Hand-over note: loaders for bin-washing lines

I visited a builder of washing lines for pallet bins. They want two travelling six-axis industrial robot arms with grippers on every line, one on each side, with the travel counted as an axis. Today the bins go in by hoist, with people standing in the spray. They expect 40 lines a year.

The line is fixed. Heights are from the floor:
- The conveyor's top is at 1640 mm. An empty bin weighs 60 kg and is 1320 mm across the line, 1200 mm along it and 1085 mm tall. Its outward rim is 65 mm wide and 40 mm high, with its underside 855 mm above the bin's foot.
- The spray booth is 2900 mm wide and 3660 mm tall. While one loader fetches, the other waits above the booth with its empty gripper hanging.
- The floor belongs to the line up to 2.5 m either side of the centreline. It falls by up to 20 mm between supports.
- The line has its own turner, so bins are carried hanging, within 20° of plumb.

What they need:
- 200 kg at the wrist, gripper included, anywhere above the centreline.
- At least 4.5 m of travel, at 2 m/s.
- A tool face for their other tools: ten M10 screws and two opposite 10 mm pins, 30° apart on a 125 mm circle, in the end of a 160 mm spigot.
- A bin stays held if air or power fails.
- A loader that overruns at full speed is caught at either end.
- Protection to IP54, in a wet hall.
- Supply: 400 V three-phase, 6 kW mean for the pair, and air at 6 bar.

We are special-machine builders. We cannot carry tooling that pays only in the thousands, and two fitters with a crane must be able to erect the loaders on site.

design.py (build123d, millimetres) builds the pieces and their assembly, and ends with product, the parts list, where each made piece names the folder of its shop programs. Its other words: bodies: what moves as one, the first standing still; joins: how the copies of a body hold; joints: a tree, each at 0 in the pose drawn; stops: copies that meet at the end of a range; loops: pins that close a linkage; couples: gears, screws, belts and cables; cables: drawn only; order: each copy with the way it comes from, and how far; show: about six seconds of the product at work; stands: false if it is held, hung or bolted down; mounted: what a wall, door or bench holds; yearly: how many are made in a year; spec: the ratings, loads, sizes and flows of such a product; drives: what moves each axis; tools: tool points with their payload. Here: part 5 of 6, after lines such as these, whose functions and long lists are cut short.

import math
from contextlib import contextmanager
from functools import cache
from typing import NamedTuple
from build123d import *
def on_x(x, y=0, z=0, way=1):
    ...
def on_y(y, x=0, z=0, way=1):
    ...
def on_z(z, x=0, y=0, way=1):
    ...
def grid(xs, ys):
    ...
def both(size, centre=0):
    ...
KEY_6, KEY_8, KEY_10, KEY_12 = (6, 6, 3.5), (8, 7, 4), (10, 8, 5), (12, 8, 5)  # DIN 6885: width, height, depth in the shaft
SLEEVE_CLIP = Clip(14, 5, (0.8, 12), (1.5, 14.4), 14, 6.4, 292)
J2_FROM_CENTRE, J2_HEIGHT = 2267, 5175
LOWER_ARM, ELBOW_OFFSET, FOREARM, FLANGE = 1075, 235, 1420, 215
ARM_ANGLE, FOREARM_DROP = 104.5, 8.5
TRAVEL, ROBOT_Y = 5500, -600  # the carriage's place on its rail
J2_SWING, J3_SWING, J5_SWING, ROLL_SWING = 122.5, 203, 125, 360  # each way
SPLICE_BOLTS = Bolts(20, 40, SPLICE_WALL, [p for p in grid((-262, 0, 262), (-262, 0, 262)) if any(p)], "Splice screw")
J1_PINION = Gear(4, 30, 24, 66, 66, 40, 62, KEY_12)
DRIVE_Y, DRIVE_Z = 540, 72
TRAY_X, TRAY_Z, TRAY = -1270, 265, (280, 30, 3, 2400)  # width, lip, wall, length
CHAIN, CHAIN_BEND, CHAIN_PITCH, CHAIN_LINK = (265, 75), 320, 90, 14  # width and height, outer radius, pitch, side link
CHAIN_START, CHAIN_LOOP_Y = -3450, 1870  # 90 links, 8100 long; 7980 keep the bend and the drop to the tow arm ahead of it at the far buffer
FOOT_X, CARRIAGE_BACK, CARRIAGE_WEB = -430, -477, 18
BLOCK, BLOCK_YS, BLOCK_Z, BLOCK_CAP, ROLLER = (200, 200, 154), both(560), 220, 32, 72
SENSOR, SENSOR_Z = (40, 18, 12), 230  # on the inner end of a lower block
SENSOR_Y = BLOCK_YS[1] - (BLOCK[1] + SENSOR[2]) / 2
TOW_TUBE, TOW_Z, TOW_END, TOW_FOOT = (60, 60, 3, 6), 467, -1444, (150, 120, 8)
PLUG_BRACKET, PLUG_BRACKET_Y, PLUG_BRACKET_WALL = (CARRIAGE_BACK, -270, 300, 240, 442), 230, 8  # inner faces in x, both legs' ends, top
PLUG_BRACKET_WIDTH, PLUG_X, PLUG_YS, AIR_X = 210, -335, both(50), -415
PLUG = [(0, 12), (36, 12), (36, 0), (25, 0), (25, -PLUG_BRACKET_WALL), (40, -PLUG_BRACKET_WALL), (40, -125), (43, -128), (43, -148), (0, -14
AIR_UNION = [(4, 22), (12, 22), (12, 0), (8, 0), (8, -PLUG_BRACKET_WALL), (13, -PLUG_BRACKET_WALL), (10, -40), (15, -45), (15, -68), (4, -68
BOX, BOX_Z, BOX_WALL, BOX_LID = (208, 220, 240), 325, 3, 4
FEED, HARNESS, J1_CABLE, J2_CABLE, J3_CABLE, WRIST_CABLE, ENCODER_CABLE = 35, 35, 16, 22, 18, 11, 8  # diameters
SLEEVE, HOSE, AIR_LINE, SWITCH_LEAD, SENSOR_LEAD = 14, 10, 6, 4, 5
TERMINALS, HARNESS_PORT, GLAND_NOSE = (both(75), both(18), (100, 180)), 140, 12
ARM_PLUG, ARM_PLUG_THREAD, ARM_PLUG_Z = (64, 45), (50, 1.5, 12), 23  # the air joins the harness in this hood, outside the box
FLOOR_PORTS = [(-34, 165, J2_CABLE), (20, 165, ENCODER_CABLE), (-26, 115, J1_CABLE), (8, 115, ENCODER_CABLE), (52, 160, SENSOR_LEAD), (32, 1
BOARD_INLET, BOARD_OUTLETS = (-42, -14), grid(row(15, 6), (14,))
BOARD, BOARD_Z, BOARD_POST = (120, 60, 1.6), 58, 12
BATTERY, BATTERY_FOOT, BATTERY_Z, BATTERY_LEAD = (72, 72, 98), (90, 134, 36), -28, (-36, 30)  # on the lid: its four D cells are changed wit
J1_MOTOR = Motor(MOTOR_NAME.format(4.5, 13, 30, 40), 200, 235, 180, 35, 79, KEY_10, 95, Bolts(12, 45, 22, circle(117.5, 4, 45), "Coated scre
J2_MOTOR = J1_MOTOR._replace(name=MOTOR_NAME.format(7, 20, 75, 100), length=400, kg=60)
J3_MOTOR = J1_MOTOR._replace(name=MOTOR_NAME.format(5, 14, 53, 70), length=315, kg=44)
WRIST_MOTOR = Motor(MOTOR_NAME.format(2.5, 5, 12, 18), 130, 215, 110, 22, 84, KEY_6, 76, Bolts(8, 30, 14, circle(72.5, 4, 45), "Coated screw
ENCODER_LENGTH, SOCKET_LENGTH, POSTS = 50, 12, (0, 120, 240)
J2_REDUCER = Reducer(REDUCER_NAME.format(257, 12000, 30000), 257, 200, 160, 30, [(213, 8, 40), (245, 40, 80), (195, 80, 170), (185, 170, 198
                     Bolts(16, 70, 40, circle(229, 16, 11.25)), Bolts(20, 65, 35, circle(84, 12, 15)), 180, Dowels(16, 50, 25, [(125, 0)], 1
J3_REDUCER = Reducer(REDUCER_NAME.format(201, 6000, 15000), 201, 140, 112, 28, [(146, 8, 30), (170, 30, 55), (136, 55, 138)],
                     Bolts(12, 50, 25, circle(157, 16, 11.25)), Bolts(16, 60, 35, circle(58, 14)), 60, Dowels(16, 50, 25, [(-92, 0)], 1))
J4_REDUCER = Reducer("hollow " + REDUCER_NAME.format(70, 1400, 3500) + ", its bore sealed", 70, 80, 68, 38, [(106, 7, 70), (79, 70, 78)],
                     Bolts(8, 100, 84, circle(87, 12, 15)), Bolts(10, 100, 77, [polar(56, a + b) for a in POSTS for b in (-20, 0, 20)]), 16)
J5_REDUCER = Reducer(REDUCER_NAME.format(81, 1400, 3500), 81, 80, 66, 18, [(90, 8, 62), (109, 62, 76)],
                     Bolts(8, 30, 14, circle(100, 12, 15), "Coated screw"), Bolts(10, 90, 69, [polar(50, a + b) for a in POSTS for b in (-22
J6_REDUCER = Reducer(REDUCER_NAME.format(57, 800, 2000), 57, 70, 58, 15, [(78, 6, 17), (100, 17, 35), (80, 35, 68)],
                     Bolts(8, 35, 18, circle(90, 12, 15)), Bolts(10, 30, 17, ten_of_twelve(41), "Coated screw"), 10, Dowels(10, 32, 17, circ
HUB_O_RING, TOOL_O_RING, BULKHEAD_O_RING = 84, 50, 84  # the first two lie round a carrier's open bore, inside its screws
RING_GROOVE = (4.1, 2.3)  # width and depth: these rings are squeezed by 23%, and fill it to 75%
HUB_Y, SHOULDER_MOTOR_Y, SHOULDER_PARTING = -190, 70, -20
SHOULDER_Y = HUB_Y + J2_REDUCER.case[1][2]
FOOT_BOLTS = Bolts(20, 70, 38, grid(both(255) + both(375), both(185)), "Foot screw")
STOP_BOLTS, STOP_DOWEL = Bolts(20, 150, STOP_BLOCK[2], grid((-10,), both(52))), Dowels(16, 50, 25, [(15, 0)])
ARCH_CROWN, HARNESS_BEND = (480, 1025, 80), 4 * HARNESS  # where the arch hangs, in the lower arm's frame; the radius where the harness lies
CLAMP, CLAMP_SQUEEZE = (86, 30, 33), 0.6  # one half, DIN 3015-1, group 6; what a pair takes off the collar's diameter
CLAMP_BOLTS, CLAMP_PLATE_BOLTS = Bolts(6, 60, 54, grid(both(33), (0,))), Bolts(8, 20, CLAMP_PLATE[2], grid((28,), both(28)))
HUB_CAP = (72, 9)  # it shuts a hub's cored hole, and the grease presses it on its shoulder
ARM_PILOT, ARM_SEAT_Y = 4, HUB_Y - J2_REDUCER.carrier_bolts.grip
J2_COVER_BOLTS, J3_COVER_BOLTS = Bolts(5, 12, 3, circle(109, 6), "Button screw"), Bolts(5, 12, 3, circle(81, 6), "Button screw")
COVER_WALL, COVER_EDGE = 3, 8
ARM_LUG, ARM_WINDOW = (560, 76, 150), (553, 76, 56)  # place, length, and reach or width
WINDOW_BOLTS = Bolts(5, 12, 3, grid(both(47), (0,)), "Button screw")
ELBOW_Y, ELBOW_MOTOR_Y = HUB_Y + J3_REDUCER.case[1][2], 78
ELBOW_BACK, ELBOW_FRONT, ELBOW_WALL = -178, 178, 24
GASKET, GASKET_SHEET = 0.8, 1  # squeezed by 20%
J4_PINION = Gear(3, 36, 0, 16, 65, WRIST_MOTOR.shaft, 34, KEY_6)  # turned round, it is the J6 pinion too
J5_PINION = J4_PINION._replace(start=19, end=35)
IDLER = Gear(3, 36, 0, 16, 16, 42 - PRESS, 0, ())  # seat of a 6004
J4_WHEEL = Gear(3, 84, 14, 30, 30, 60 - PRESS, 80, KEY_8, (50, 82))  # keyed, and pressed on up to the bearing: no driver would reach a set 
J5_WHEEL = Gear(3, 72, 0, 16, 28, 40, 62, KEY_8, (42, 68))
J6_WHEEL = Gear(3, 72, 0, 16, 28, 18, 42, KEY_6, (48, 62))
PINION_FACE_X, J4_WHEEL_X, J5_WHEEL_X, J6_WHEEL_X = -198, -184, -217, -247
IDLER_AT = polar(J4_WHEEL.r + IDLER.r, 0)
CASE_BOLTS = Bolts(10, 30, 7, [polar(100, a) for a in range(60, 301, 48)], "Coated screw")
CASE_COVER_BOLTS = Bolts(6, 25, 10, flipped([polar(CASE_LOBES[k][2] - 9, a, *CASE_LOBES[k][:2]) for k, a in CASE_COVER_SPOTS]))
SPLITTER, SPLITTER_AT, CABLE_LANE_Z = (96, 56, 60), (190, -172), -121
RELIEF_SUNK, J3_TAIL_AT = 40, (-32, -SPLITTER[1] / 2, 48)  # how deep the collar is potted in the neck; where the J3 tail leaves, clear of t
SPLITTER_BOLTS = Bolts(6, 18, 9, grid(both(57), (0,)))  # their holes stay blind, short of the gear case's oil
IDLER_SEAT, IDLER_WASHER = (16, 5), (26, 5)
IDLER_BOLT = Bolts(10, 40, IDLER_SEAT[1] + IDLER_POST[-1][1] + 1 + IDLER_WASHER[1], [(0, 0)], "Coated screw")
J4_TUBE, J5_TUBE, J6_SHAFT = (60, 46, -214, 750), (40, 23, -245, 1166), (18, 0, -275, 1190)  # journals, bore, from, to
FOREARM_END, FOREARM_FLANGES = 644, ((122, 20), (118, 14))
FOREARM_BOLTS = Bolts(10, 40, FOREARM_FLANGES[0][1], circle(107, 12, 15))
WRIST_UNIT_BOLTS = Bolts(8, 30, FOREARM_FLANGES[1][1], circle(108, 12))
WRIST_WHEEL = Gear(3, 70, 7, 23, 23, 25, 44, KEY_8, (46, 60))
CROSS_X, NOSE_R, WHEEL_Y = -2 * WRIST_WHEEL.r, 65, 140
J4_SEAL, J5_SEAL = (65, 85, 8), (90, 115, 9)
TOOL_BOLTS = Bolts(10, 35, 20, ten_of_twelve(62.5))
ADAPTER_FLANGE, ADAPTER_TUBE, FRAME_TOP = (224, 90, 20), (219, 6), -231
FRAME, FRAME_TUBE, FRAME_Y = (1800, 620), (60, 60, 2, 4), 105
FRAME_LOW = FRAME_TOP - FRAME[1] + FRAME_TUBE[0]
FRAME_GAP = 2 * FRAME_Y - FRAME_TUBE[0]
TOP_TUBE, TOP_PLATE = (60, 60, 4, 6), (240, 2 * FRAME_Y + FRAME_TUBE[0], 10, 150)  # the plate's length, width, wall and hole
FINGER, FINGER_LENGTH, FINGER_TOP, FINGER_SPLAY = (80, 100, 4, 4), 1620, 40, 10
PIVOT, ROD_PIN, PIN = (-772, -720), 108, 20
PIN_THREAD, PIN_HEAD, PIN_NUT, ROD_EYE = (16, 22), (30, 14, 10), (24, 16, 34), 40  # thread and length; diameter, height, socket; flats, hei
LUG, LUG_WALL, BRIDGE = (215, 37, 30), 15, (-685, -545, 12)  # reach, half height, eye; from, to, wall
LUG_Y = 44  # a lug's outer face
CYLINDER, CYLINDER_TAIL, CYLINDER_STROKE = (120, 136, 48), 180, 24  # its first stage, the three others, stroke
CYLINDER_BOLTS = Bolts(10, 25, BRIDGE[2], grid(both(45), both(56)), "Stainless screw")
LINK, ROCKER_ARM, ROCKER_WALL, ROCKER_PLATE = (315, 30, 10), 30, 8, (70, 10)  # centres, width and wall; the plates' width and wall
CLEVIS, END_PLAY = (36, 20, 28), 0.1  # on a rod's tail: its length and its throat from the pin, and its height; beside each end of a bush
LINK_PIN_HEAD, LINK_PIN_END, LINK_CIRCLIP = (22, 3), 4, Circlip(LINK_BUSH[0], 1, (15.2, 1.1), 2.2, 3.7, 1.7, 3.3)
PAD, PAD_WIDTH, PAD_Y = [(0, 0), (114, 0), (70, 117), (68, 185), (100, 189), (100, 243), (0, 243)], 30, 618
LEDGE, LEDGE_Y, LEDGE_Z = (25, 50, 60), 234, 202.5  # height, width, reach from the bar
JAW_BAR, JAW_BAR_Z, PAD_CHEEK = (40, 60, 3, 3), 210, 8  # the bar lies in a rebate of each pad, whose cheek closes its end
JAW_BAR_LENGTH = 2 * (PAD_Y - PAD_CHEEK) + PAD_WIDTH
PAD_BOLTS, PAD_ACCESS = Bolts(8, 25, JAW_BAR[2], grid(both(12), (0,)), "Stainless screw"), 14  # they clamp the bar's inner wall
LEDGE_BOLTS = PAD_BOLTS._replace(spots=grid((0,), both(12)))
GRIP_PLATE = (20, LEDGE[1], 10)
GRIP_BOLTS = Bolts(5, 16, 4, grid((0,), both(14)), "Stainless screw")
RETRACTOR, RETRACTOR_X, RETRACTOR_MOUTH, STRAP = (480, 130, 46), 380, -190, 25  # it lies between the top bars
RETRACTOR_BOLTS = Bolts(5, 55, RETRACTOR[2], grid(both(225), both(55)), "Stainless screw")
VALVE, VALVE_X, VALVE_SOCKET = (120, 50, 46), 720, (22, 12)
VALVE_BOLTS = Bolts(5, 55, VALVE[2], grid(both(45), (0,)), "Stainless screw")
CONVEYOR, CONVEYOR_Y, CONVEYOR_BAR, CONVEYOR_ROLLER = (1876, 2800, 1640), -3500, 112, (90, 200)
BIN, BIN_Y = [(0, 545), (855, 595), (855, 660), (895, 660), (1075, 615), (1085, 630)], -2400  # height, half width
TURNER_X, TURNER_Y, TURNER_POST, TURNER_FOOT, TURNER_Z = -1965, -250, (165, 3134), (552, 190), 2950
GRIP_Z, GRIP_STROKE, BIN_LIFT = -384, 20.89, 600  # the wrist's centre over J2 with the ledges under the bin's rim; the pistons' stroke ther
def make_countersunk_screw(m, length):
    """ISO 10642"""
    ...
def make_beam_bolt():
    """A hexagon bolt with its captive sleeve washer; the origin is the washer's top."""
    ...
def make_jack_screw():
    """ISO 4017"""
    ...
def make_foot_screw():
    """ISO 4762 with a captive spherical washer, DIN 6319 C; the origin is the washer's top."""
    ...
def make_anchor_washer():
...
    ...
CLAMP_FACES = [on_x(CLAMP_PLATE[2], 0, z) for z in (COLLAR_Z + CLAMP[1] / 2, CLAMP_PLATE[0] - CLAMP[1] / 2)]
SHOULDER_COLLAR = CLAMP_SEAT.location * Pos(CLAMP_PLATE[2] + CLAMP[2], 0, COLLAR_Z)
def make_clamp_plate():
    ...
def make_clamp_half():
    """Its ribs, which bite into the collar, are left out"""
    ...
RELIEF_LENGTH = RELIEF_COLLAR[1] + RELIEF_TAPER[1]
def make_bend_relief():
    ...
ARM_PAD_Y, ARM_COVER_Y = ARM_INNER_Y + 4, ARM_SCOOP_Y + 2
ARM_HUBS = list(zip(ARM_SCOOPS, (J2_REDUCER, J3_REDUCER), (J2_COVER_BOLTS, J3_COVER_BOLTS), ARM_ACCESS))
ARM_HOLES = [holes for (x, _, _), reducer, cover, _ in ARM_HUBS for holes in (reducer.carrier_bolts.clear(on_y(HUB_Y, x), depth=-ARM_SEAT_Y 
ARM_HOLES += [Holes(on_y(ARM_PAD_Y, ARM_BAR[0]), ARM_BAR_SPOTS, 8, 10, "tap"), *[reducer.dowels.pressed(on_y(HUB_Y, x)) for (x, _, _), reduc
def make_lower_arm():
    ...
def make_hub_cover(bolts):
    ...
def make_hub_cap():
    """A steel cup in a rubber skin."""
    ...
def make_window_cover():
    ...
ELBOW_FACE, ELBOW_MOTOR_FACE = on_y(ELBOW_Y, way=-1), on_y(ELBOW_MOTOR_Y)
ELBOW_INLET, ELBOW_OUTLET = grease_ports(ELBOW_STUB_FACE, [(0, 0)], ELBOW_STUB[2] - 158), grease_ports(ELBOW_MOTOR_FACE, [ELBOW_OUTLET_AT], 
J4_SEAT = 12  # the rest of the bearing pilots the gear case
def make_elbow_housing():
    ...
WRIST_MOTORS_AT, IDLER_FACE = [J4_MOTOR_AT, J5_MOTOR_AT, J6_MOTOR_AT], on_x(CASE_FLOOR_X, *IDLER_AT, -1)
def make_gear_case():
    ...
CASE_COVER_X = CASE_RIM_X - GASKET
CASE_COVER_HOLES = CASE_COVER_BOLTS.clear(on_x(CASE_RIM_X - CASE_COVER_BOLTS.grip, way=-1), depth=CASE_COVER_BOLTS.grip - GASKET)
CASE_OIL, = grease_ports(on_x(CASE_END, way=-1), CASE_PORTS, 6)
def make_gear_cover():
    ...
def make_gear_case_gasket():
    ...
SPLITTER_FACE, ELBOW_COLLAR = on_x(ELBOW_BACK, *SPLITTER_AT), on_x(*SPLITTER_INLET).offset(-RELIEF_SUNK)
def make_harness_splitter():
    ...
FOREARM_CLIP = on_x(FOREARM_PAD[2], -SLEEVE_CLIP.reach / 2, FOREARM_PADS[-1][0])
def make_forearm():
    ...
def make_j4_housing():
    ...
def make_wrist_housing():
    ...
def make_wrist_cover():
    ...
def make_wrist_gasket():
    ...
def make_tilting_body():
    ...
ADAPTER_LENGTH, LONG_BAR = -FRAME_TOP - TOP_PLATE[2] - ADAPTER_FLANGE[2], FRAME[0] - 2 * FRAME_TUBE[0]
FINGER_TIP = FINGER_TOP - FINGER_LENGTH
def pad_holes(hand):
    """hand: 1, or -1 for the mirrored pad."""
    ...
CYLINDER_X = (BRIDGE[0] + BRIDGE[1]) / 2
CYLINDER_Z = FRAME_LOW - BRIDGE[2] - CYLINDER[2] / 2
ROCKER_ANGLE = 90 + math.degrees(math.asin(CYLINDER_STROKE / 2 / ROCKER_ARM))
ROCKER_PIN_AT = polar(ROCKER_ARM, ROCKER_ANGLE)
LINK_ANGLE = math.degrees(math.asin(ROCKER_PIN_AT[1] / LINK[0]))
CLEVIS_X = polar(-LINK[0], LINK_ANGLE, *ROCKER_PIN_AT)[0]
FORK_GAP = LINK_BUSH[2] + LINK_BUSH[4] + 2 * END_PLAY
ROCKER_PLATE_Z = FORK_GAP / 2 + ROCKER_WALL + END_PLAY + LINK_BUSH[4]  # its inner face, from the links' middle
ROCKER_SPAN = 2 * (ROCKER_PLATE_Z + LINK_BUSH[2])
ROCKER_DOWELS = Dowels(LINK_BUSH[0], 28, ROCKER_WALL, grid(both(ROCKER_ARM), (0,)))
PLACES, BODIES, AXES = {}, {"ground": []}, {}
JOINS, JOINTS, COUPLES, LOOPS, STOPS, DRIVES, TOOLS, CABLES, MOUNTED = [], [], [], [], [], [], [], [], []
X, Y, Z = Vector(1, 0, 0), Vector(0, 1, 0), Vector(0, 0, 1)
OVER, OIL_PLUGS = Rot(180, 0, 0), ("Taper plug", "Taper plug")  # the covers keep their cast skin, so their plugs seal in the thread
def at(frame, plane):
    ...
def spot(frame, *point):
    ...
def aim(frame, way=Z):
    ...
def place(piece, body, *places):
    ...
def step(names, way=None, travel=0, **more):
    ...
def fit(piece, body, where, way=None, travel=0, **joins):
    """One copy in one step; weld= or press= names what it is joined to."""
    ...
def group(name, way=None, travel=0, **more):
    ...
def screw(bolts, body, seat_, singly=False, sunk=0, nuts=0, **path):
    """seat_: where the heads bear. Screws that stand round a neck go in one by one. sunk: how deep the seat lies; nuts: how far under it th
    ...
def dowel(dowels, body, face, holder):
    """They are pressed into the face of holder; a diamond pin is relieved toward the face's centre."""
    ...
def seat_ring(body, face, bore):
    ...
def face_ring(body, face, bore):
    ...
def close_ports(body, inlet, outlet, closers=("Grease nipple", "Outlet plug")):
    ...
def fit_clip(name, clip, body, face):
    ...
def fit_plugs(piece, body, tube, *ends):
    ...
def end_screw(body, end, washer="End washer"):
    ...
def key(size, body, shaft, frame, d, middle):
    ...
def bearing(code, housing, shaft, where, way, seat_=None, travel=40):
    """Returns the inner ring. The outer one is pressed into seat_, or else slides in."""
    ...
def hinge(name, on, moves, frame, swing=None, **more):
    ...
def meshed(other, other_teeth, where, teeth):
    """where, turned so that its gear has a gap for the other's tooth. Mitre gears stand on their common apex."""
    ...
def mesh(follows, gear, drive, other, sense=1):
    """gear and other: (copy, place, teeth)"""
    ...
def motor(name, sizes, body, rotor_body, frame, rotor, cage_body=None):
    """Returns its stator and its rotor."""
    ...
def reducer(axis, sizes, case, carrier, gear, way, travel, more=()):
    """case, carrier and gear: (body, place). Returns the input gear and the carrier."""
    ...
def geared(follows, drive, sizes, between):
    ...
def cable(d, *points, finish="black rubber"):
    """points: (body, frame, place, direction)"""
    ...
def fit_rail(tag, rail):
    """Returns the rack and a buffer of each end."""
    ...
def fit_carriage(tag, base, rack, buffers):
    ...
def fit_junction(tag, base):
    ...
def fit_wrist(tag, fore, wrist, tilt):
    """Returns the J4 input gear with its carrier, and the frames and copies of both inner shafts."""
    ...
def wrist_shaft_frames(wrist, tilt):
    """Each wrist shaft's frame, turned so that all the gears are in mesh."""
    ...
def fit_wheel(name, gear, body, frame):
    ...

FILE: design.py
def fit_elbow(tag, arm, elbow, fore, wrist, tilt):
    body, ahead, behind = f"{tag} elbow", aim(fore, X), aim(fore, -X)
    frames, teeth = wrist_shaft_frames(wrist, tilt), J4_PINION.teeth
    j4_tube = at(fore, on_x(0))
    j4_wheel, j5_wheel, j6_wheel = j4_tube * Pos(0, 0, J4_WHEEL_X) * OVER, *(mitre * Pos(0, 0, FOREARM + CROSS_X - x) for mitre, x in ((frames[2], J5_WHEEL_X), (frames[6], J6_WHEEL_X)))
    idler = meshed(j4_wheel, J4_WHEEL.teeth, at(fore, on_x(PINION_FACE_X, *IDLER_AT, -1)), IDLER.teeth)
    mates = ((idler, IDLER.teeth), (j5_wheel, J5_WHEEL.teeth), (j6_wheel, J6_WHEEL.teeth))
    pinions = [meshed(*mate, at(fore, on_x(PINION_FACE_X, *where, -1)), teeth) for mate, where in zip(mates, WRIST_MOTORS_AT)]

    housing = fit("Elbow housing", body, elbow)
    close_ports(body, elbow * ELBOW_INLET[0].places[0], elbow * ELBOW_OUTLET[0].places[0])
    fit("J3 O-ring", body, at(elbow, on_y(ELBOW_Y - RING_GROOVE[1] / 2)), aim(elbow, -Y), 10)
    output = at(elbow, on_y(HUB_Y))
    j3 = reducer("J3", J3_REDUCER, (body, output), (f"{tag} lower arm", at(arm, on_y(HUB_Y, LOWER_ARM))), (f"{tag} J3 rotor", output), aim(elbow, -Y), 280)
    screw(J3_REDUCER.case_bolts, body, at(elbow, ELBOW_FACE.offset(J3_REDUCER.case_bolts.grip)))
    flange = at(elbow, ELBOW_MOTOR_FACE)
    seat_ring(body, flange, J3_MOTOR.pilot)
    drives = {"J3": motor("J3 motor", J3_MOTOR, body, f"{tag} J3 rotor", flange * Rot(0, 0, 90), flange)}
    fit("J4 shaft seal", body, at(fore, on_x(ELBOW_BACK + J4_SEAT + J4_SEAL[2] + 1, way=-1)), behind, 30, press=[housing])
    fit("Forearm", body, at(fore, on_x(0)), ahead, 20)
    screw(FOREARM_BOLTS, body, at(fore, on_x(ELBOW_FRONT + FOREARM_BOLTS.grip)), singly=True)
    fit_clip("Sleeve clip", SLEEVE_CLIP, body, at(at(fore, on_x(0)), FOREARM_CLIP))
    turning, gears = f"{tag} J4 tube", {}
    with group(turning, ahead, 900):
        tube = fit("J4 tube", turning, j4_tube)
        fit("Needle bearing HK4020", turning, j4_tube * Pos(0, 0, J4_TUBE[2]), behind, 25, press=[tube])
        key(KEY_8, turning, tube, j4_tube, J4_TUBE[0], key_middles(J4_TUBE)[1])
    JOINS.append([bearing("6012", body, turning, at(fore, on_x(ELBOW_BACK + J4_SEAT, way=-1)), behind, housing, 55), tube, "press"])
    key(KEY_8, turning, tube, j4_tube, J4_TUBE[0], key_middles(J4_TUBE)[0])
    with group(f"{tag} gear case", behind, 350):
        fit("Gear case", body, fore)
        splitter = at(fore, SPLITTER_FACE)
        step(place("Harness splitter", body, splitter) + place("Bend relief", body, at(splitter, ELBOW_COLLAR)), ahead, 20)
        screw(SPLITTER_BOLTS, body, at(fore, on_x(ELBOW_BACK + SPLITTER_BOLTS.grip, *SPLITTER_AT)))
        for axis, where, pinion in zip(("J4", "J5", "J6"), WRIST_MOTORS_AT, pinions):
            cage = f"{tag} {axis} motor cage" if axis != "J4" else None
            seat_ring(body, at(fore, on_x(ELBOW_BACK, *where)), WRIST_MOTOR.pilot)
            drives[axis] = motor("Wrist motor", WRIST_MOTOR, body, f"{tag} {axis} rotor", at(fore, on_x(ELBOW_BACK, *where)), pinion * Pos(0, 0, PINION_FACE_X - ELBOW_BACK) * OVER, cage)
    screw(CASE_BOLTS, body, at(fore, on_x(ELBOW_BACK - CASE_BOLTS.grip, way=-1)))

    gears["J4"] = fit("J4 wheel", turning, j4_wheel, behind, 60, press=[tube]), j4_wheel, J4_WHEEL.teeth
    fit("Idler post", body, at(fore, IDLER_FACE), behind, 40)
    with group(f"{tag} idler", behind, 40):
        gears["idler"] = fit("Idler gear", f"{tag} idler", idler), idler, IDLER.teeth
        bearing("6004", f"{tag} idler", body, idler * Pos(0, 0, 4), behind, gears["idler"][0])
    fit("Idler washer", body, idler * Pos(0, 0, IDLER.length), behind, 10)
    screw(IDLER_BOLT, body, idler * Pos(0, 0, IDLER.length + IDLER_WASHER[1]))
    with group(f"{tag} wrist unit", ahead, 950):
        j4, *shafts = fit_wrist(tag, fore, wrist, tilt)
    screw(WRIST_UNIT_BOLTS, body, at(fore, on_x(FOREARM_END - WRIST_UNIT_BOLTS.grip, way=-1)), singly=True)

    def fit_pinion(axis, name, frame, flip=Pos()):
        gears[f"{axis} motor"] = fit(name, f"{tag} {axis} rotor", frame * flip, behind, 80), frame, teeth
        end_screw(f"{tag} {axis} rotor", frame * Pos(0, 0, J4_PINION.length))

    fit_pinion("J4", "Motor pinion", pinions[0])
    fit("J5 thrust washer", f"{tag} J5 tube", j5_wheel * OVER, behind, 70)
    key(KEY_8, f"{tag} J5 tube", shafts[0][1], shafts[0][0], J5_TUBE[0], key_middles(J5_TUBE)[0])
    gears["J5"] = fit_wheel("J5 wheel", J5_WHEEL, f"{tag} J5 tube", j5_wheel)
    fit_pinion("J5", "J5 pinion", pinions[1])
    fit("J6 thrust washer", f"{tag} J6 shaft", j6_wheel * OVER, behind, 40)
    key(KEY_6, f"{tag} J6 shaft", shafts[1][1], shafts[1][0], J6_SHAFT[0], key_middles(J6_SHAFT)[0])
    gears["J6"] = fit_wheel("J6 wheel", J6_WHEEL, f"{tag} J6 shaft", j6_wheel)
    fit_pinion("J6", "Motor pinion", pinions[2], Pos(0, 0, J4_PINION.length) * OVER)
    fit("Gear case gasket", body, at(fore, on_x(CASE_COVER_X + (GASKET - GASKET_SHEET) / 2)), behind, 70)
    fit("Gear cover", body, fore, behind, 70)
    screw(CASE_COVER_BOLTS, body, at(fore, CASE_COVER_HOLES.face))
    close_ports(body, *[fore * port for port in CASE_OIL.places], OIL_PLUGS)

    hinge(f"{tag} J3 rotor", body, f"{tag} J3 rotor", flange)
    geared(f"{tag} J3 rotor", f"{tag} J3", J3_REDUCER, j3)
    hinge(turning, body, turning, j4_tube * Pos(0, 0, ELBOW_BACK))
    hinge(f"{tag} idler", body, f"{tag} idler", idler * Pos(0, 0, 10))
    hinge(f"{tag} J4 rotor", body, f"{tag} J4 rotor", pinions[0] * Pos(0, 0, -30))
    geared(turning, f"{tag} J4", J4_REDUCER, j4)
    mesh(f"{tag} idler", gears["idler"], turning, gears["J4"])
    mesh(f"{tag} J4 rotor", gears["J4 motor"], f"{tag} idler", gears["idler"])
    # A turn of J4 drags both inner shafts, and their motors make up for it. That share of a rotor's turn is a hinge of its own, taken at its bearings' cages
    for axis, shaft, pinion in (("J5", "J5 tube", pinions[1]), ("J6", "J6 shaft", pinions[2])):
        hinge(f"{tag} {axis} motor drag", body, f"{tag} {axis} motor cage", pinion * Pos(0, 0, -30))
        hinge(f"{tag} {axis} rotor", f"{tag} {axis} motor cage", f"{tag} {axis} rotor", pinion * Pos(0, 0, -30))
        mesh(f"{tag} {axis} motor drag", gears[f"{axis} motor"], f"{tag} J4", gears[axis])
        mesh(f"{tag} {axis} rotor", gears[f"{axis} motor"], f"{tag} {shaft}", gears[axis])
    for axis, rated, peak, speed, more in (("J3", 6000, 12000, 90, {}), ("J4", 1400, 2500, 110, {}), ("J5", 1400, 2500, 110, {"with": f"{tag} J4"}), ("J6", 800, 1500, 155, {"with": f"{tag} J4"})):
        DRIVES.append({"joint": f"{tag} {axis}", "by": drives[axis], "rated": rated, "peak": peak, "speed": speed, "brake": True, **more})


def link_pin(piece, body, middle, span):
    pin, = place(piece, body, middle * Pos(0, 0, span / 2))
    step([pin], path=[aim(middle, 2 * FRAME_TUBE[0] * Z), aim(middle, 2 * FRAME_Y * Y)])
    fit("Circlip 16", body, middle * Pos(0, 0, -span / 2 - LINK_CIRCLIP.groove[1]), aim(middle, -Z), 10, snap=[pin])


def fit_rocker(tag, middle):
    """Returns rocker and links, which lie loose between their plates until the cylinders are in."""
    body, up, rocker = f"{tag} rocker", aim(middle), middle * Rot(0, 0, ROCKER_ANGLE)
    hinge(body, f"{tag} flange", body, middle)
    with group(body, path=[aim(middle, (LINK[0] + ROCKER_PLATE[0]) * X), aim(middle, -FRAME_TUBE[0] * Z)]):
        lower = fit("Rocker cheek", body, rocker * Pos(0, 0, -FORK_GAP / 2 - ROCKER_WALL))
        pins = dowel(ROCKER_DOWELS, body, rocker * Pos(0, 0, -FORK_GAP / 2), lower)
        for k in (1, 2):
            name, eye = f"{tag} link {k}", middle * Rot(0, 0, 180 * (k - 1)) * Pos(*ROCKER_PIN_AT) * Rot(0, 0, LINK_ANGLE)
            with group(name, up, 30):
                link = fit("Finger link", name, eye * Pos(-LINK[0] / 2, 0, -LINK[2] / 2))
                for x in (0, -LINK[0]):
                    fit("Link bush", name, eye * Pos(x, 0, -LINK[2] / 2) * OVER, aim(middle, -Z), 15, press=[link])
            hinge(name, body, name, eye)
        fit("Rocker cheek", body, rocker * Pos(0, 0, FORK_GAP / 2), up, 15, press=pins)
    return BODIES[body] + BODIES[f"{tag} link 1"] + BODIES[f"{tag} link 2"]

def fit_gripper(tag, tilt, tool):
    body, up, down, side = f"{tag} flange", aim(tool), aim(tool, -Z), FRAME_TUBE[0]
    face, top, low, end = at(tilt, on_x(FLANGE)), FRAME_TOP - side / 2, FRAME_LOW - side / 2, (FRAME[0] - side) / 2
    with group(f"{tag} gripper", down, 30):
        bars, posts = {}, {}
        for y in both(FRAME_Y):
            for x in both(end):
                posts[x, y] = fit("Frame upright", body, tool * Pos(x, y, FRAME_TOP - FRAME[1]), up, 20)
            for piece, z in (("Top bar", top), ("Frame bar", low)):
                bars[y, z] = fit(piece, body, at(tool, on_x(-LONG_BAR / 2, y, z)), aim(tool, Y * y / FRAME_Y), 80, weld=[posts[x, y] for x in both(end)])
        across = lambda z: [bars[y, z] for y in both(FRAME_Y)]
        for x, z in grid(both(end), (top, low)):
            fit("Frame tie", body, at(tool, on_y(-FRAME_GAP / 2, x, z)), aim(tool, X * x / end), 80, weld=[posts[x, y] for y in both(FRAME_Y)])
        ties = [fit("Top tie", body, at(tool, on_y(-FRAME_GAP / 2, x, top)), up, 80, weld=across(top)) for x in both(FRAME_Y)]
        deck = fit("Top plate", body, tool * Pos(0, 0, FRAME_TOP), up, 20, weld=across(top) + ties)
        tube = fit("Adapter tube", body, tool * Pos(0, 0, FRAME_TOP + TOP_PLATE[2]), up, 20, weld=[deck])
        fit("Adapter flange", body, face * Pos(0, 0, ADAPTER_FLANGE[2]) * OVER, up, 20, weld=[tube])
        valve, retractor = (tool * Pos(x, 0, FRAME_TOP - side) for x in (VALVE_X, RETRACTOR_X))
        fit("Valve plate", body, valve, down, 30, weld=across(top))
        for x in both(RETRACTOR_BOLTS.spots[-1][0]):
            fit("Retractor strap", body, retractor * Pos(x, 0, 0), down, 30, weld=across(top))
        hands, lugs = [tool, tool * Rot(0, 0, 180)], []
        for hand in hands:
            bridge = fit("Bridge plate", body, hand * Pos(CYLINDER_X, 0, FRAME_LOW - BRIDGE[2]), up, 30, weld=across(low))
            for way in (-1, 1):
                lug = fit("Pivot lug", body, at(hand, on_y(way * (LUG_Y - LUG_WALL / 2) + LUG_WALL / 2, *PIVOT, -1)), up, 30, weld=[bridge])
                lugs.append((lug, at(hand, on_y(way * LUG_Y, *PIVOT, way))))
        middle = tool * Pos(0, 0, CYLINDER_Z)
        cheeks = [middle * flip * Pos(0, 0, ROCKER_PLATE_Z) for flip in (Pos(), OVER)]
        plates = [fit("Rocker plate", body, inside, aim(inside), 30, weld=across(low)) for inside in cheeks]
        for lug, outside in lugs:
            fit("Pivot bush", body, outside, aim(outside), 25, press=[lug])
        for plate_, inside in zip(plates, cheeks):
            bush, = place("Link bush", body, inside * OVER)
            step([bush], path=[aim(inside, -15 * Z), aim(inside, ROCKER_PLATE[0] * X)])
            JOINS.append([bush, plate_, "press"])
        for (x, y), post in posts.items():
            fit_plugs("Frame plug", body, post, at(tool, on_z(FRAME_TOP, x, y)), at(tool, on_z(FRAME_TOP - FRAME[1], x, y, -1)))
        for piece, bolts, where in (("Gripper valve", VALVE_BOLTS, valve), ("Sleeve retractor", RETRACTOR_BOLTS, retractor)):
            fit(piece, body, where * Pos(0, 0, BRIDGE[2]), up, 60)
            screw(bolts, body, where * Pos(0, 0, BRIDGE[2] + bolts.grip))
        linkage = fit_rocker(tag, middle)
        for k, hand in enumerate(hands):
            name, piston = f"{tag} finger {k + 1}", f"{tag} piston {k + 1}"
            finger, barrel = hand * Pos(PIVOT[0], 0, PIVOT[1]) * Rot(0, FINGER_SPLAY, 0), hand * Pos(CYLINDER_X, 0, CYLINDER_Z)
            inward, bar_z = aim(finger, X), FINGER_TIP + JAW_BAR_Z

            def pin(z):
                fit("Finger pin", name, at(finger, on_y(FINGER[1] / 2, 0, z)), aim(finger, Y), FINGER[1] + PIN_THREAD[1] + 2)
                fit("Pin nut", name, at(finger, on_y(-FINGER[1] / 2, 0, z, -1)), aim(finger, -Y), PIN_THREAD[1] + 2)

            with group(name, aim(finger, -Z), 250, aside={copy: aim(hand, (LINK[1] + 1) * Y) for copy in linkage}):
                leg = fit("Finger", name, finger)
                fit("Jaw bar", name, at(finger, on_y(-JAW_BAR_LENGTH / 2, (FINGER[0] + JAW_BAR[0]) / 2, bar_z)), inward, 20, weld=[leg])
                for piece, way in (("Jaw pad", -1), ("Mirrored jaw pad", 1)):
                    jaw = at(finger, on_y(way * PAD_Y, FINGER[0] / 2, FINGER_TIP, -1))
                    fit(piece, name, jaw, inward, 60)
                    screw(PAD_BOLTS, name, at(jaw, pad_holes(-way).face.offset(PAD_BOLTS.grip)), sunk=JAW_BAR[0])
                    ledge = at(finger, Plane((FINGER[0] / 2 + JAW_BAR[0], way * LEDGE_Y, FINGER_TIP + LEDGE_Z), x_dir=Z, z_dir=X))
                    fit("Rim ledge", name, ledge, inward, 10)
                    screw(LEDGE_BOLTS, name, ledge * OVER * Pos(0, 0, LEDGE_BOLTS.grip), sunk=JAW_BAR[0])
                    nose_ = ledge * Pos(0, 0, LEDGE[2])
                    fit("Grip plate", name, nose_, inward, 10)
                    screw(GRIP_BOLTS, name, nose_ * Pos(0, 0, GRIP_BOLTS.grip), sunk=GRIP_PLATE[2])
                cylinder = place("Cylinder barrel", body, barrel) + place("Cylinder rod", piston, barrel)
                step(cylinder, aim(hand, X), 100)
                pin(-ROD_PIN)
            pin(0)
            screw(CYLINDER_BOLTS, body, hand * Pos(CYLINDER_X, 0, FRAME_LOW), sunk=LUG[0])
            hinge(name, body, name, at(finger, on_y(0)), (-13, 0))
            JOINTS.append({"name": piston, "type": "slide", "on": body, "moves": piston, "at": spot(barrel, 0, 0, 0), "axis": aim(hand, X), "range": [0, CYLINDER_STROKE]})
            LOOPS.append({"between": [piston, name], "type": "slot", "at": spot(finger, 0, 0, -ROD_PIN), "axis": aim(hand, Y), "along": up})
            LOOPS.append({"between": [piston, f"{tag} link {k + 1}"], "at": spot(hand, CLEVIS_X, 0, CYLINDER_Z), "axis": up})
            if k == 0:  # the rocker makes one axis of both pistons, which hang on one valve; the ratings are those of each cylinder
                DRIVES.append({"joint": piston, "by": cylinder, "rated": 6400, "peak": 7100, "speed": 60})
        link_pin("Rocker pin", f"{tag} rocker", middle, ROCKER_SPAN)
        for k, hand in enumerate(hands):
            link_pin("Clevis pin", f"{tag} piston {k + 1}", hand * Pos(CLEVIS_X, 0, CYLINDER_Z), CLEVIS[2])
    screw(TOOL_BOLTS, body, face * Pos(0, 0, ADAPTER_FLANGE[2]), path=[aim(tool, (FRAME_TOP - 2 * side) * Z), aim(tool, -2 * FRAME_Y * Y)])


def fit_robot(tag, rail):
    base = rail * Pos(0, ROBOT_Y, 0)
    arm = base * Rot(0, -ARM_ANGLE, 0)
    elbow = arm * Pos(LOWER_ARM, 0, 0) * Rot(0, ARM_ANGLE + FOREARM_DROP, 0)
    fore = elbow * Pos(0, 0, ELBOW_OFFSET)
    wrist = fore * Pos(FOREARM, 0, 0)
    tilt = wrist * Rot(0, 90 - FOREARM_DROP, 0)
    tool = tilt * Pos(FLANGE, 0, 0) * Rot(0, -90, 0)
    body, link, near, far = f"{tag} carriage", f"{tag} lower arm", aim(base, -Y), aim(base, Y)
    fit_carriage(tag, base, *fit_rail(tag, rail))

    output, flange = at(base, on_y(HUB_Y)), at(base, SHOULDER_MOTOR_FACE)
    with group(f"{tag} shoulder", aim(base, X), 700):
        shoulder, stop = fit("Shoulder base", body, base), at(base, STOP_FACE)
        dowel(STOP_DOWEL, body, stop, shoulder)
        fit("Stop block", body, stop, near, 40)
        screw(STOP_BOLTS, body, stop * Pos(0, 0, STOP_BOLTS.grip))
        fit("J2 O-ring", body, at(base, on_y(SHOULDER_Y - RING_GROOVE[1] / 2)), near, 10)
        j2 = reducer("J2", J2_REDUCER, (body, output), (link, at(arm, on_y(HUB_Y))), (f"{tag} J2 rotor", output), near, 280)
        screw(J2_REDUCER.case_bolts, body, at(base, SHOULDER_FACE.offset(J2_REDUCER.case_bolts.grip)))
        seat_ring(body, flange, J2_MOTOR.pilot)
        drive = motor("J2 motor", J2_MOTOR, body, f"{tag} J2 rotor", flange * Rot(0, 0, 180), flange)
        close_ports(body, *[base * port for port in SHOULDER_GREASE[0].places])
        fit("Clamp plate", body, at(base, CLAMP_SEAT), aim(base, X), 150)
        screw(CLAMP_PLATE_BOLTS, body, at(base, CLAMP_SEAT.offset(CLAMP_PLATE_BOLTS.grip)))
    screw(FOOT_BOLTS, body, at(base, on_x(FOOT_X + FOOT_BOLTS.grip, SHOULDER_PARTING)), singly=True)
    fit_junction(tag, base)
    with group(link, near, 40):
        cast = fit("Lower arm", link, arm)
        for (x, _, _), sizes, _, _ in ARM_HUBS:
            dowel(sizes.dowels, link, at(arm, on_y(HUB_Y, x)), cast)
            fit("Hub cap", link, at(arm, on_y(HUB_Y - HUB_CAP[1] - 1, x)), far, 20, press=[cast])
            face_ring(link, at(arm, on_y(HUB_Y, x)), HUB_O_RING)
        window = at(arm, on_y(ARM_PAD_Y, ARM_WINDOW[0]))
        fit("Window cover", link, window, far, 10)
        screw(WINDOW_BOLTS, link, window * Pos(0, 0, COVER_WALL))

    def close_hub(axis, x, sizes, bolts):
        screw(sizes.carrier_bolts, link, at(arm, on_y(ARM_SEAT_Y, x, way=-1)))
        fit(f"{axis} hub cover", link, at(arm, on_y(ARM_COVER_Y, x, way=-1)), near, 40)
        screw(bolts, link, at(arm, on_y(ARM_COVER_Y - COVER_WALL, x, way=-1)))

    close_hub("J2", 0, J2_REDUCER, J2_COVER_BOLTS)
    hinge(f"{tag} J2", body, link, at(base, on_y(SHOULDER_Y)), both(J2_SWING, ARM_ANGLE))
    hinge(f"{tag} J2 rotor", body, f"{tag} J2 rotor", flange)
    geared(f"{tag} J2 rotor", f"{tag} J2", J2_REDUCER, j2)
    DRIVES.append({"joint": f"{tag} J2", "by": drive, "rated": 12000, "peak": 22500, "speed": 70, "brake": True})
    hinge(f"{tag} J3", link, f"{tag} elbow", at(elbow, on_y(ELBOW_Y)), both(J3_SWING, -ARM_ANGLE - FOREARM_DROP))
    with group(f"{tag} upper arm", far, 40):
        fit_elbow(tag, arm, elbow, fore, wrist, tilt)
    close_hub("J3", LOWER_ARM, J3_REDUCER, J3_COVER_BOLTS)
    # The harness comes with the upper arm. Its other collar is clamped so that the arch is untwisted with the forearm level
    clamps = [at(at(base, CLAMP_SEAT), face) for face in CLAMP_FACES]
    beds = place("Harness clamp half", body, *clamps)
    caps = place("Harness clamp half", body, *[clamp * Pos(0, 0, 2 * CLAMP[2]) * OVER for clamp in clamps])
    step(beds, aim(base, X), 30)
    fit("Bend relief", body, base * SHOULDER_COLLAR, aim(base, X), 60, clamp=beds + caps)
    step(caps, aim(base, X), 30)
    for clamp in clamps:
        screw(CLAMP_BOLTS, body, clamp * Pos(0, 0, CLAMP_BOLTS.grip), sunk=CLAMP[2])
    fit_gripper(tag, tilt, tool)
    lay_cables(tag, base, arm, elbow, fore, wrist, tool)


def socket(frame, sizes, encoder=False):
    """Where a cable ends on a motor, and the way it arrives there."""
    if encoder:
        mouth = encoder_socket(sizes).offset(SOCKET_LENGTH)
        return frame, tuple(mouth.origin), tuple(-mouth.z_dir)
    xs, _, zs = motor_socket(sizes)
    return (frame, (sum(xs) / 2, 0, zs[1]), -Z) if sizes is WRIST_MOTOR else (frame, (xs[1], 0, sum(zs) / 2), -X)


def bends(frame, d, *corners, radius=None):
    """Points along straight runs between the corners, which are rounded to the radius, or else to three diameters."""
    corners, r = [Vector(*corner) for corner in corners], radius or 3 * d
    points = [(corners[0], corners[1] - corners[0])]
    for before, corner, after in zip(corners, corners[1:], corners[2:]):
        come, go = (corner - before).normalized(), (after - corner).normalized()
        half = math.radians(come.get_angle(go) / 2)
        middle = corner + (go - come).normalized() * r * (1 / math.cos(half) - 1)
        points += [(corner - come * r * math.tan(half), come), (middle, come + go), (corner + go * r * math.tan(half), go)]
    points.append((corners[-1], corners[-1] - corners[-2]))
    return [(frame, tuple(p), tuple(way)) for k, (p, way) in enumerate(points) if k == len(points) - 1 or (points[k + 1][0] - p).length > 3]


def lay_cables(tag, base, arm, elbow, fore, wrist, tool):
    carriage, link, upper, hand = (f"{tag} {name}" for name in ("carriage", "lower arm", "elbow", "flange"))
    on = lambda body, *points: [(body, *point) for point in points]
    seen = lambda frame, other, point, *_: spot(frame.inverse() * other, *point)
    box, top, y = at(base, on_x(BOX_X, PLUG_BRACKET_Y, BOX_Z)), PLUG_BRACKET[4], PLUG_BRACKET_Y
    (left, right), (low, high), (near, far) = TERMINALS

    # Two feeds and the hose: from the socket box through the chain, along the tow arm, behind the carriage and over it, to the plugs and the air union
    floor, over, under = base * Pos(TRAY_X, 0, TRAY_Z + TRAY[2]), 395, 182
    for d, lane, across in ((FEED, 0, PLUG_YS[1]), (FEED, 38, PLUG_YS[0]), (HOSE, 65, None)):
        inlet, lying = CHAIN_START - ROBOT_Y + 155 - lane, 50
        cable(d, *on("ground", *bends(floor, FEED, (CHAIN_LINK - CHAIN[0] / 2, inlet, lying), (lane, inlet, lying), (lane, inlet + 150, lying))), *on(carriage, (floor, (lane, CHAIN_LOOP_Y, lying), Y)))
        z, beside, behind, cross, down = TOW_PAD_Z + CHAIN[1] / 2, lane - 763, -507 - lane, lane - 120, PLUG_X + 38 - lane
        way = [(TRAY_X + lane, BLOCK_YS[0] - 30, z), (TRAY_X + lane, beside, z), (TRAY_X + 260, beside, TOW_Z), (-750, beside, TOW_Z), (behind, beside, over), (behind, cross, over)]
        if d == HOSE:
            rest = bends(base, d, way[-1], (behind, 20, over), (AIR_X, 20, over), (AIR_X, 20, 310), (AIR_X, y, 310), (AIR_X, y, top + AIR_UNION[-1][1]))
            cable(d, *on(carriage, *bends(base, FEED, *way), *rest[1:]))
        else:
            aside = [(down, y + PLUG_YS[0] - 30, under)] * (down != PLUG_X)
            cable(d, *on(carriage, *bends(base, d, *way, (down, cross, over), (down, cross, under), *aside, (PLUG_X, y + across, under), (PLUG_X, y + across, top + PLUG[-1][1]))))
            cable(d, *on(carriage, (base, (PLUG_X + PLUG[6][0], y + across, BOX_Z), X), (box, (across, 0, near), Z)))
    hood_x, hood_y, hood = BOX_X + HARNESS_PORT, y - BOX[1] / 2 - ARM_PLUG_Z, ARM_PLUG[0] / 2
    cable(HOSE, *on(carriage, *bends(base, HOSE, (AIR_X, y, top + AIR_UNION[0][1]), (AIR_X, y, top + 54), (PLUG_X, hood_y, top + 54), (PLUG_X, hood_y, BOX_Z), (hood_x - hood, hood_y, BOX_Z))))

    # The encoders' battery, whose two leads are long enough to lay the lid aside
    board, inlet = BOX_WALL + BOARD_POST + BOARD[2], (BOARD_INLET[0], BOARD_Z + BOARD_INLET[1])
    for beside, colour in zip(both(1), ("black", "red")):
        lead = bends(box * Pos(beside, beside / 2), 3, (*BATTERY_LEAD, BOX[0] + BOX_LID), (*BATTERY_LEAD, 190 + beside), (90, 100, 160 + beside), (-90, 90, 130 + beside), (*inlet, 60), (*inlet, board + 7))
        cable(1.5, *on(carriage, *lead), finish=f"{colour} rubber")
    for x, along in BOARD_OUTLETS:
        cable(3, *on(carriage, (box, (x, BOARD_Z + along, board + 7), Z), (box, (0.8 * x, high + 22, near - 10), (0, -0.3, 1)), (box, (0.8 * x, high, near + 12), -Y)))

    # J2 and J1: power with brake, and encoder; the limit sensor, under the guideway and the carriage
    j1 = at(base * Pos(FOOT_X, DRIVE_Y, DRIVE_Z), GEARBOX_MOTOR_FACE)
    j2 = at(base, SHOULDER_MOTOR_FACE) * Rot(0, 0, 180)
    ends = [seen(base, *socket(frame, sizes, encoder)) for frame, sizes in ((j2, J2_MOTOR), (j1, J1_MOTOR)) for encoder in (False, True)] + [(SENSOR_SEAT.origin.X, SENSOR_Y, -SENSOR_Z - SENSOR[1] / 2)]
    ways = [(125, [(-185, 280, 0)], (-71, 0, 0)), (150, [(90, 400, 130)], (40, 0, 0)), (160, [(-245, 240, 60), (-150, 400, -276)], (56, 0, 0)),
            (170, [(-280, 320, 60), (-405, 400, -379)], (-32, 0, 0)), (150, [(-410, 420, 120), (-410, 420, -385)], (0, 0, -146))]
    for (x, z, d), (drop, way, last), end in zip(FLOOR_PORTS, ways, ends):
        cable(d, *on(carriage, *bends(base, d, seen(base, box, (x, low, z)), (BOX_X + z, y + x, drop), *way, tuple(Vector(*end) + last), end)))

    # The arm's harness, which is changed whole with its bend reliefs, breakout and tails. It lies still from its plug to the clamps on the shoulder.
    # From there it arches freely to the breakout, 1610 from tip to tip of the reliefs. Nothing holds the crown: it swings along beside the lower arm
    first, last = base * SHOULDER_COLLAR, at(at(fore, SPLITTER_FACE), ELBOW_COLLAR)
    collar, tip = SHOULDER_COLLAR.position, (0, 0, RELIEF_LENGTH)
    still = bends(base, HARNESS, (hood_x + hood, hood_y, BOX_Z), (collar.X, hood_y, BOX_Z), collar - 120 * Y, collar, radius=HARNESS_BEND)
    span = Vector(seen(arm, last, tip)) - Vector(seen(arm, first, tip))
    cable(HARNESS, *on(carriage, *still, (first, tip, Z)), *on(link, (arm, ARCH_CROWN, (span.X, 0, span.Z))), *on(upper, (last, tip, -Z), (last, (0, 0, 0), -Z)))
    cable(HARNESS, *on(carriage, (box, (left, 0, HARNESS_PORT), -X), (box, (ARM_PLUG_THREAD[2] - BOX[1] / 2, 0, HARNESS_PORT), -X)))

    # From the breakout to J3, and between the motors to J4, J5 and J6
    j3, outlet = at(elbow, ELBOW_MOTOR_FACE) * Rot(0, 0, 90), SPLITTER_AT[0] + SPLITTER[0] / 2
    (a, beside, b), (x, along, z) = seen(elbow, at(fore, SPLITTER_FACE), J3_TAIL_AT), seen(elbow, *socket(j3, J3_MOTOR))
    cable(J3_CABLE, *on(upper, *bends(elbow, J3_CABLE, (a, beside, b), (a, beside, z - 56), (x, along, z - 56), (x, along, z))))
    cable(ENCODER_CABLE, *on(upper, (fore, (ELBOW_BACK + 52, outlet, SPLITTER_AT[1]), Y), (elbow, (-118, 380, 66), Y), (elbow, (-75, 425, 80), (1, 0.1, 0.3)), (elbow, (-28, 427, 90), X), socket(j3, J3_MOTOR, True)))
    for k, (where, encoder) in enumerate(grid(WRIST_MOTORS_AT, (False, True))):
        lane, end = 350 - 15 * k, socket(at(fore, on_x(ELBOW_BACK, *where)), WRIST_MOTOR, encoder)
        aside = Vector(0, where[0] + end[1][0] - lane, where[1] - CABLE_LANE_Z)
        turn = Vector(150 + 12 * encoder, lane, CABLE_LANE_Z) + aside / 2
        cable(ENCODER_CABLE if encoder else WRIST_CABLE, *on(upper, (fore, (ELBOW_BACK + 17 + 12 * (k // 2), outlet, SPLITTER_AT[1] + 14 - 14 * (k % 2)), Y), (fore, (-95, lane, CABLE_LANE_Z), X), (fore, (100, lane, CABLE_LANE_Z), X), (fore, tuple(turn), tuple(aside)), end))

    # Air and signals to the gripper in one sleeve, which the retractor keeps taut along the wrist. Whole turns of J4 and J6 and all of J5 draw 1.5 m of its 1.6 m out
    level, side, end = FRAME_TOP - FRAME_TUBE[0] + BRIDGE[2] + VALVE[2] / 2, FRAME_Y + FRAME_TUBE[0] / 2 + 9, (FRAME[0] - FRAME_TUBE[0]) / 2
    mouth = RETRACTOR_X + RETRACTOR_MOUTH
    cable(SLEEVE, *on(upper, (fore, (ELBOW_BACK + 10, outlet, SPLITTER_AT[1] - 18), Y), (fore, (-90, 385, -130), (1, 0.2, 0.2)), (fore, (200, 370, -60), (1, -0.4, 0.2)),
                      (at(at(fore, on_x(0)), FOREARM_CLIP), (0, 0, SLEEVE_CLIP.height), Y), (fore, (640, 140, -5), (1, 0.45, 0))),
          *on(f"{tag} wrist", (wrist, (-330, 215, 0), X), (wrist, (-40, 215, -50), (1, 0, -1))),
          *on(hand, (tool, (110, 120, -60), (0.6, -0.7, -1)), (tool, (mouth, 0, FRAME_TOP + 20), -Z), (tool, (mouth, 0, level + RETRACTOR[2] / 2 - 16), -Z)))
    cable(SLEEVE, *on(hand, (tool, (RETRACTOR_X + RETRACTOR[0] / 2, 0, level), X), (tool, (VALVE_X - VALVE[0] / 2 - VALVE_SOCKET[1], 0, level), X)))

    # Two hoses and the switches' lead from the valve to each cylinder. The ties that hold them to the frame are left out
    for way, k in grid((-1, 1), (0, 1, 2)):
        x, rail, drop, port = VALVE_X - 10 + way * (6 + 12 * k), FRAME_TOP - 22 - 14 * k, way * (end + 7 - 14 * k), way * (-CYLINDER_X - CYLINDER[0] / 2 - CYLINDER_TAIL)
        over, low, inner = port - way * (80 + 14 * k), CYLINDER_Z + 12 - 14 * k, FRAME_GAP / 2 - 10
        way_ = [((x, VALVE[1] / 2, level + 12), Y), ((x, inner, FRAME_TOP + 9), (0, 1, 0.3)), ((x + way * 12, side - 4, FRAME_TOP + 9), (0.6 * way, 1, -0.3)), ((x + way * 70, side, rail), way * X), ((drop - way * 30, side, rail), way * X),
                ((drop, side, rail - 30), -Z), ((drop, side, low + 30), -Z), ((drop - way * 30, side, low), -way * X), ((over + way * 70, side, low), -way * X), ((over + way * 12, side - 4, FRAME_LOW + 9), (-0.6 * way, -1, 0.3)),
                ((over + way * 12, inner, FRAME_LOW + 9), (0.6 * way, -1, -0.3)), ((port - way * 12, 52 - 13 * k, CYLINDER_Z), way * X), ((port, 52 - 13 * k, CYLINDER_Z), way * X)]
        cable(AIR_LINE if k < 2 else SWITCH_LEAD, *on(hand, *[(tool, *point) for point in way_]), finish="#2f2fb0 plastic" if k < 2 else "black rubber")


def fit_line():
    up, middle = [0, 0, 1], Pos(0, TURNER_Y, 0)
    line = place("Turner sill", "ground", middle) + [name for piece in ("Wash booth", "Spray ring", "Water tanks", "Roller conveyor") for name in place(piece, "ground", Pos())]
    for side in (0, 180):
        turner = middle * Rot(0, 0, side) * Pos(TURNER_X, 0, 0)
        line += [name for part in ("foot", "post", "drive", "head", "cylinder") for name in place(f"Turner {part}", "ground", turner)]
        line += [name for part in ("arm", "jaw") for name in place(f"Turner {part}", "ground", *[turner * Pos(0, y, 0) for y in both(220)])]
    step(line, up, 50)
    MOUNTED.append(line[0])
    fit("Pallet bin", "bin", Pos(0, BIN_Y, CONVEYOR[2]), up, 100)
    # The bin only stands on the rollers, and the fingers carry it
    JOINTS.append({"name": "bin", "type": "slide", "on": "ground", "moves": "bin", "at": [0, BIN_Y, CONVEYOR[2]], "axis": up, "range": [0, BIN_LIFT], "loose": True})


def reach(tag, x, z):
    """J2, J3 and J5 that bring the wrist's centre to x and z from J2, with the flange looking down."""
    span, forearm = math.hypot(x, z), math.hypot(FOREARM, ELBOW_OFFSET)
    corner = lambda a, b, c: math.degrees(math.acos((a * a + b * b - c * c) / (2 * a * b)))
    arm = math.degrees(math.atan2(z, x)) + corner(LOWER_ARM, span, forearm)
    drop = 180 - corner(LOWER_ARM, forearm, span) - arm + math.degrees(math.atan2(ELBOW_OFFSET, FOREARM)) - FOREARM_DROP
    return {f"{tag} J2": round(ARM_ANGLE - arm, 3), f"{tag} J3": round(drop - ARM_ANGLE + arm, 3), f"{tag} J5": round(-drop, 3)}

def fingers(tag, stroke):
    """The rocker takes the other piston along."""
    return {f"{tag} piston 1": stroke}


def copies(piece, part):
    return [where * part for where in PLACES[piece]]


ROBOTS = {"left": 0, "right": 180}
for robot, turn in ROBOTS.items():
    fit_robot(robot, Rot(0, 0, turn) * Pos(-J2_FROM_CENTRE, 0, J2_HEIGHT))
fit_line()

if __name__ == "__main__":
    assembly = Compound(children=[
        *copies("Plinth", make_plinth()),  # Plinth
        *copies("Anchor washer", make_anchor_washer()),  # Anchor washer
        *copies("Anchor nut", make_anchor_nut()),  # Anchor nut
        *copies("Jack screw M24x110", make_jack_screw()),  # Jack screw M24x110
        *copies("Sole plate", make_sole_plate()),  # Sole plate
        *copies("Lower column", make_lower_column()),  # Lower column
        *copies("Upper column", make_upper_column()),  # Upper column
        *copies("Flare face", make_flare_face()),  # Flare face
        *copies("Lower splice flange", make_lower_splice_flange()),  # Lower splice flange
        *copies("Upper splice flange", make_upper_splice_flange()),  # Upper splice flange
        *copies("Column cap", make_column_cap()),  # Column cap
        *copies("Head plate", make_head_plate()),  # Head plate
        *copies("Head rib", make_head_rib()),  # Head rib
        *copies("Beam half", make_beam_half()),  # Beam half
        *copies("Beam cap", make_beam_cap()),  # Beam cap
        *copies("Beam pad", make_beam_pad()),  # Beam pad
        *copies("End stop", make_end_stop()),  # End stop
        *copies("Stop cheek", make_stop_cheek()),  # Stop cheek
        *copies("Limit cam", make_limit_cam()),  # Limit cam
        *copies("Tray bracket", make_tray_bracket()),  # Tray bracket
        *copies("Flare side outer", make_flare_side(0)),  # Flare side outer
        *copies("Flare rib outer", make_flare_rib(0)),  # Flare rib outer
        *copies("Flare side inner", make_flare_side(1)),  # Flare side inner
        *copies("Flare rib inner", make_flare_rib(1)),  # Flare rib inner
        *copies("Guide pad A", make_guide_pad(True)),  # Guide pad A
        *copies("Guide pad B", make_guide_pad(False)),  # Guide pad B
        *copies("Chain tray", make_chain_tray()),  # Chain tray
        *copies("Beam bolt M24x110", make_beam_bolt()),  # Beam bolt M24x110
        *copies("Splice screw M20x40", make_countersunk_screw(SPLICE_BOLTS.m, SPLICE_BOLTS.length)),  # Splice screw M20x40
        *copies("Foot screw M20x70", make_foot_screw()),  # Foot screw M20x70
        *copies("Guideway", make_guideway()),  # Guideway
        *copies("Rack", make_rack()),  # Rack
        *copies("Buffer", make_buffer()),  # Buffer
        *copies("Chain lying run", make_chain_lying_run()),  # Chain lying run
        *copies("Chain moving run", make_chain_moving_run()),  # Chain moving run
        *copies("Carriage", make_carriage()),  # Carriage
        *copies("Roller block", make_roller_block()),  # Roller block
        *copies("Way wiper", make_way_wiper()),  # Way wiper
        *copies("Limit sensor", make_limit_sensor()),  # Limit sensor
        *copies("Felt pinion axle", make_felt_axle()),  # Felt pinion axle
        *copies("Felt pinion", make_felt_pinion()),  # Felt pinion
        *copies("J1 gearbox case", make_gearbox_case()),  # J1 gearbox case
        *copies("J1 gearbox output", make_gearbox_output()),  # J1 gearbox output
        *copies("J1 gearbox input", make_gearbox_input()),  # J1 gearbox input
        *copies("Tow foot", make_tow_foot()),  # Tow foot
        *copies("Tow post", make_tow_post()),  # Tow post
        *copies("Tow arm", make_tow_arm()),  # Tow arm
        *copies("Tow pad", make_tow_pad()),  # Tow pad
        *copies("Plug bracket", make_plug_bracket()),  # Plug bracket
        *copies("Harness plug", make_harness_plug(PLUG)),  # Harness plug
        *copies("Harness plug nut", make_plug_nut(PLUG)),  # Harness plug nut
        *copies("Air union", make_harness_plug(AIR_UNION)),  # Air union
        *copies("Air union nut", make_plug_nut(AIR_UNION)),  # Air union nut
        *copies("Junction box", make_junction_box()),  # Junction box
        *copies("Arm plug", make_arm_plug()),  # Arm plug
        *copies("Box lid", make_box_lid()),  # Box lid
        *copies("Battery board", make_battery_board()),  # Battery board
        *copies("Battery case", make_battery_case()),  # Battery case
        *copies("J1 motor frame", make_motor_frame(J1_MOTOR)),  # J1 motor frame
        *copies("J1 motor stator", make_motor_stator(J1_MOTOR)),  # J1 motor stator
        *copies("J1 motor rotor", make_motor_rotor(J1_MOTOR)),  # J1 motor rotor
        *copies("J1 motor bearing", make_motor_bearing(J1_MOTOR)),  # J1 motor bearing
        *copies("J1 motor brake", make_motor_brake(J1_MOTOR)),  # J1 motor brake
        *copies("J1 motor encoder", make_motor_encoder(J1_MOTOR)),  # J1 motor encoder
        *copies("J2 motor frame", make_motor_frame(J2_MOTOR)),  # J2 motor frame
        *copies("J2 motor stator", make_motor_stator(J2_MOTOR)),  # J2 motor stator
        *copies("J2 motor rotor", make_motor_rotor(J2_MOTOR)),  # J2 motor rotor
        *copies("J2 motor bearing", make_motor_bearing(J2_MOTOR)),  # J2 motor bearing
        *copies("J2 motor brake", make_motor_brake(J2_MOTOR)),  # J2 motor brake
        *copies("J2 motor encoder", make_motor_encoder(J2_MOTOR)),  # J2 motor encoder
        *copies("J3 motor frame", make_motor_frame(J3_MOTOR)),  # J3 motor frame
        *copies("J3 motor stator", make_motor_stator(J3_MOTOR)),  # J3 motor stator
        *copies("J3 motor rotor", make_motor_rotor(J3_MOTOR)),  # J3 motor rotor
        *copies("J3 motor bearing", make_motor_bearing(J3_MOTOR)),  # J3 motor bearing
        *copies("J3 motor brake", make_motor_brake(J3_MOTOR)),  # J3 motor brake
        *copies("J3 motor encoder", make_motor_encoder(J3_MOTOR)),  # J3 motor encoder
        *copies("Wrist motor frame", make_motor_frame(WRIST_MOTOR)),  # Wrist motor frame
        *copies("Wrist motor stator", make_motor_stator(WRIST_MOTOR)),  # Wrist motor stator
        *copies("Wrist motor rotor", make_motor_rotor(WRIST_MOTOR)),  # Wrist motor rotor
        *copies("Wrist motor bearing", make_motor_bearing(WRIST_MOTOR)),  # Wrist motor bearing
        *copies("Wrist motor brake", make_motor_brake(WRIST_MOTOR)),  # Wrist motor brake
        *copies("Wrist motor encoder", make_motor_encoder(WRIST_MOTOR)),  # Wrist motor encoder
        *copies("J2 reducer case", make_reducer_case(J2_REDUCER)),  # J2 reducer case
        *copies("J2 reducer carrier", make_reducer_carrier(J2_REDUCER)),  # J2 reducer carrier
        *copies("J2 reducer disc", make_reducer_disc(J2_REDUCER)),  # J2 reducer disc
        *copies("J2 main bearing", make_reducer_bearing(J2_REDUCER)),  # J2 main bearing
        *copies("J2 input gear", make_reducer_input(J2_REDUCER)),  # J2 input gear
        *copies("J3 reducer case", make_reducer_case(J3_REDUCER)),  # J3 reducer case
        *copies("J3 reducer carrier", make_reducer_carrier(J3_REDUCER)),  # J3 reducer carrier
        *copies("J3 reducer disc", make_reducer_disc(J3_REDUCER)),  # J3 reducer disc
        *copies("J3 main bearing", make_reducer_bearing(J3_REDUCER)),  # J3 main bearing
        *copies("J3 input gear", make_reducer_input(J3_REDUCER)),  # J3 input gear
        *copies("J4 reducer case", make_reducer_case(J4_REDUCER)),  # J4 reducer case
        *copies("J4 reducer carrier", make_reducer_carrier(J4_REDUCER)),  # J4 reducer carrier
        *copies("J4 reducer disc", make_reducer_disc(J4_REDUCER)),  # J4 reducer disc
        *copies("J4 main bearing", make_reducer_bearing(J4_REDUCER)),  # J4 main bearing
        *copies("J4 input gear", make_reducer_input(J4_REDUCER)),  # J4 input gear
        *copies("J5 reducer case", make_reducer_case(J5_REDUCER)),  # J5 reducer case
        *copies("J5 reducer carrier", make_reducer_carrier(J5_REDUCER)),  # J5 reducer carrier
        *copies("J5 reducer disc", make_reducer_disc(J5_REDUCER)),  # J5 reducer disc
        *copies("J5 main bearing", make_reducer_bearing(J5_REDUCER)),  # J5 main bearing
        *copies("J5 input gear", make_reducer_input(J5_REDUCER)),  # J5 input gear
        *copies("J6 reducer case", make_reducer_case(J6_REDUCER)),  # J6 reducer case
        *copies("J6 reducer carrier", make_reducer_carrier(J6_REDUCER)),  # J6 reducer carrier
        *copies("J6 reducer disc", make_reducer_disc(J6_REDUCER)),  # J6 reducer disc
        *copies("J6 main bearing", make_reducer_bearing(J6_REDUCER)),  # J6 main bearing
        *copies("J6 input gear", make_reducer_input(J6_REDUCER)),  # J6 input gear
        *copies("J6 input bearing", make_input_bearing()),  # J6 input bearing
        *copies("Shoulder base", make_shoulder_base()),  # Shoulder base
        *copies("Stop block", make_stop_block()),  # Stop block
        *copies("Clamp plate", make_clamp_plate()),  # Clamp plate
        *copies("Harness clamp half", make_clamp_half()),  # Harness clamp half
        *copies("Lower arm", make_lower_arm()),  # Lower arm
        *copies("J2 hub cover", make_hub_cover(J2_COVER_BOLTS)),  # J2 hub cover
        *copies("J3 hub cover", make_hub_cover(J3_COVER_BOLTS)),  # J3 hub cover
        *copies("Hub cap", make_hub_cap()),  # Hub cap
        *copies("Window cover", make_window_cover()),  # Window cover
        *copies("Elbow housing", make_elbow_housing()),  # Elbow housing
        *copies("Gear case", make_gear_case()),  # Gear case
        *copies("Gear cover", make_gear_cover()),  # Gear cover
        *copies("Forearm", make_forearm()),  # Forearm
        *copies("Wrist housing", make_wrist_housing()),  # Wrist housing
        *copies("Wrist cover", make_wrist_cover()),  # Wrist cover
        *copies("Tilting body", make_tilting_body()),  # Tilting body
        *copies("J4 housing", make_j4_housing()),  # J4 housing
        *copies("Gear case gasket", make_gear_case_gasket()),  # Gear case gasket
        *copies("Wrist gasket", make_wrist_gasket()),  # Wrist gasket
        *copies("Harness splitter", make_harness_splitter()),  # Harness splitter
        *copies("Bend relief", make_bend_relief()),  # Bend relief
        *copies("J1 pinion", make_gear(J1_PINION)),  # J1 pinion
        *copies("Motor pinion", make_gear(J4_PINION)),  # Motor pinion
        *copies("J5 pinion", make_gear(J5_PINION)),  # J5 pinion
        *copies("Idler gear", make_gear(IDLER)),  # Idler gear
        *copies("J4 wheel", make_gear(J4_WHEEL)),  # J4 wheel
        *copies("J5 wheel", make_gear(J5_WHEEL)),  # J5 wheel
        *copies("J6 wheel", make_gear(J6_WHEEL)),  # J6 wheel
        *copies("Wrist wheel", make_gear(WRIST_WHEEL)),  # Wrist wheel
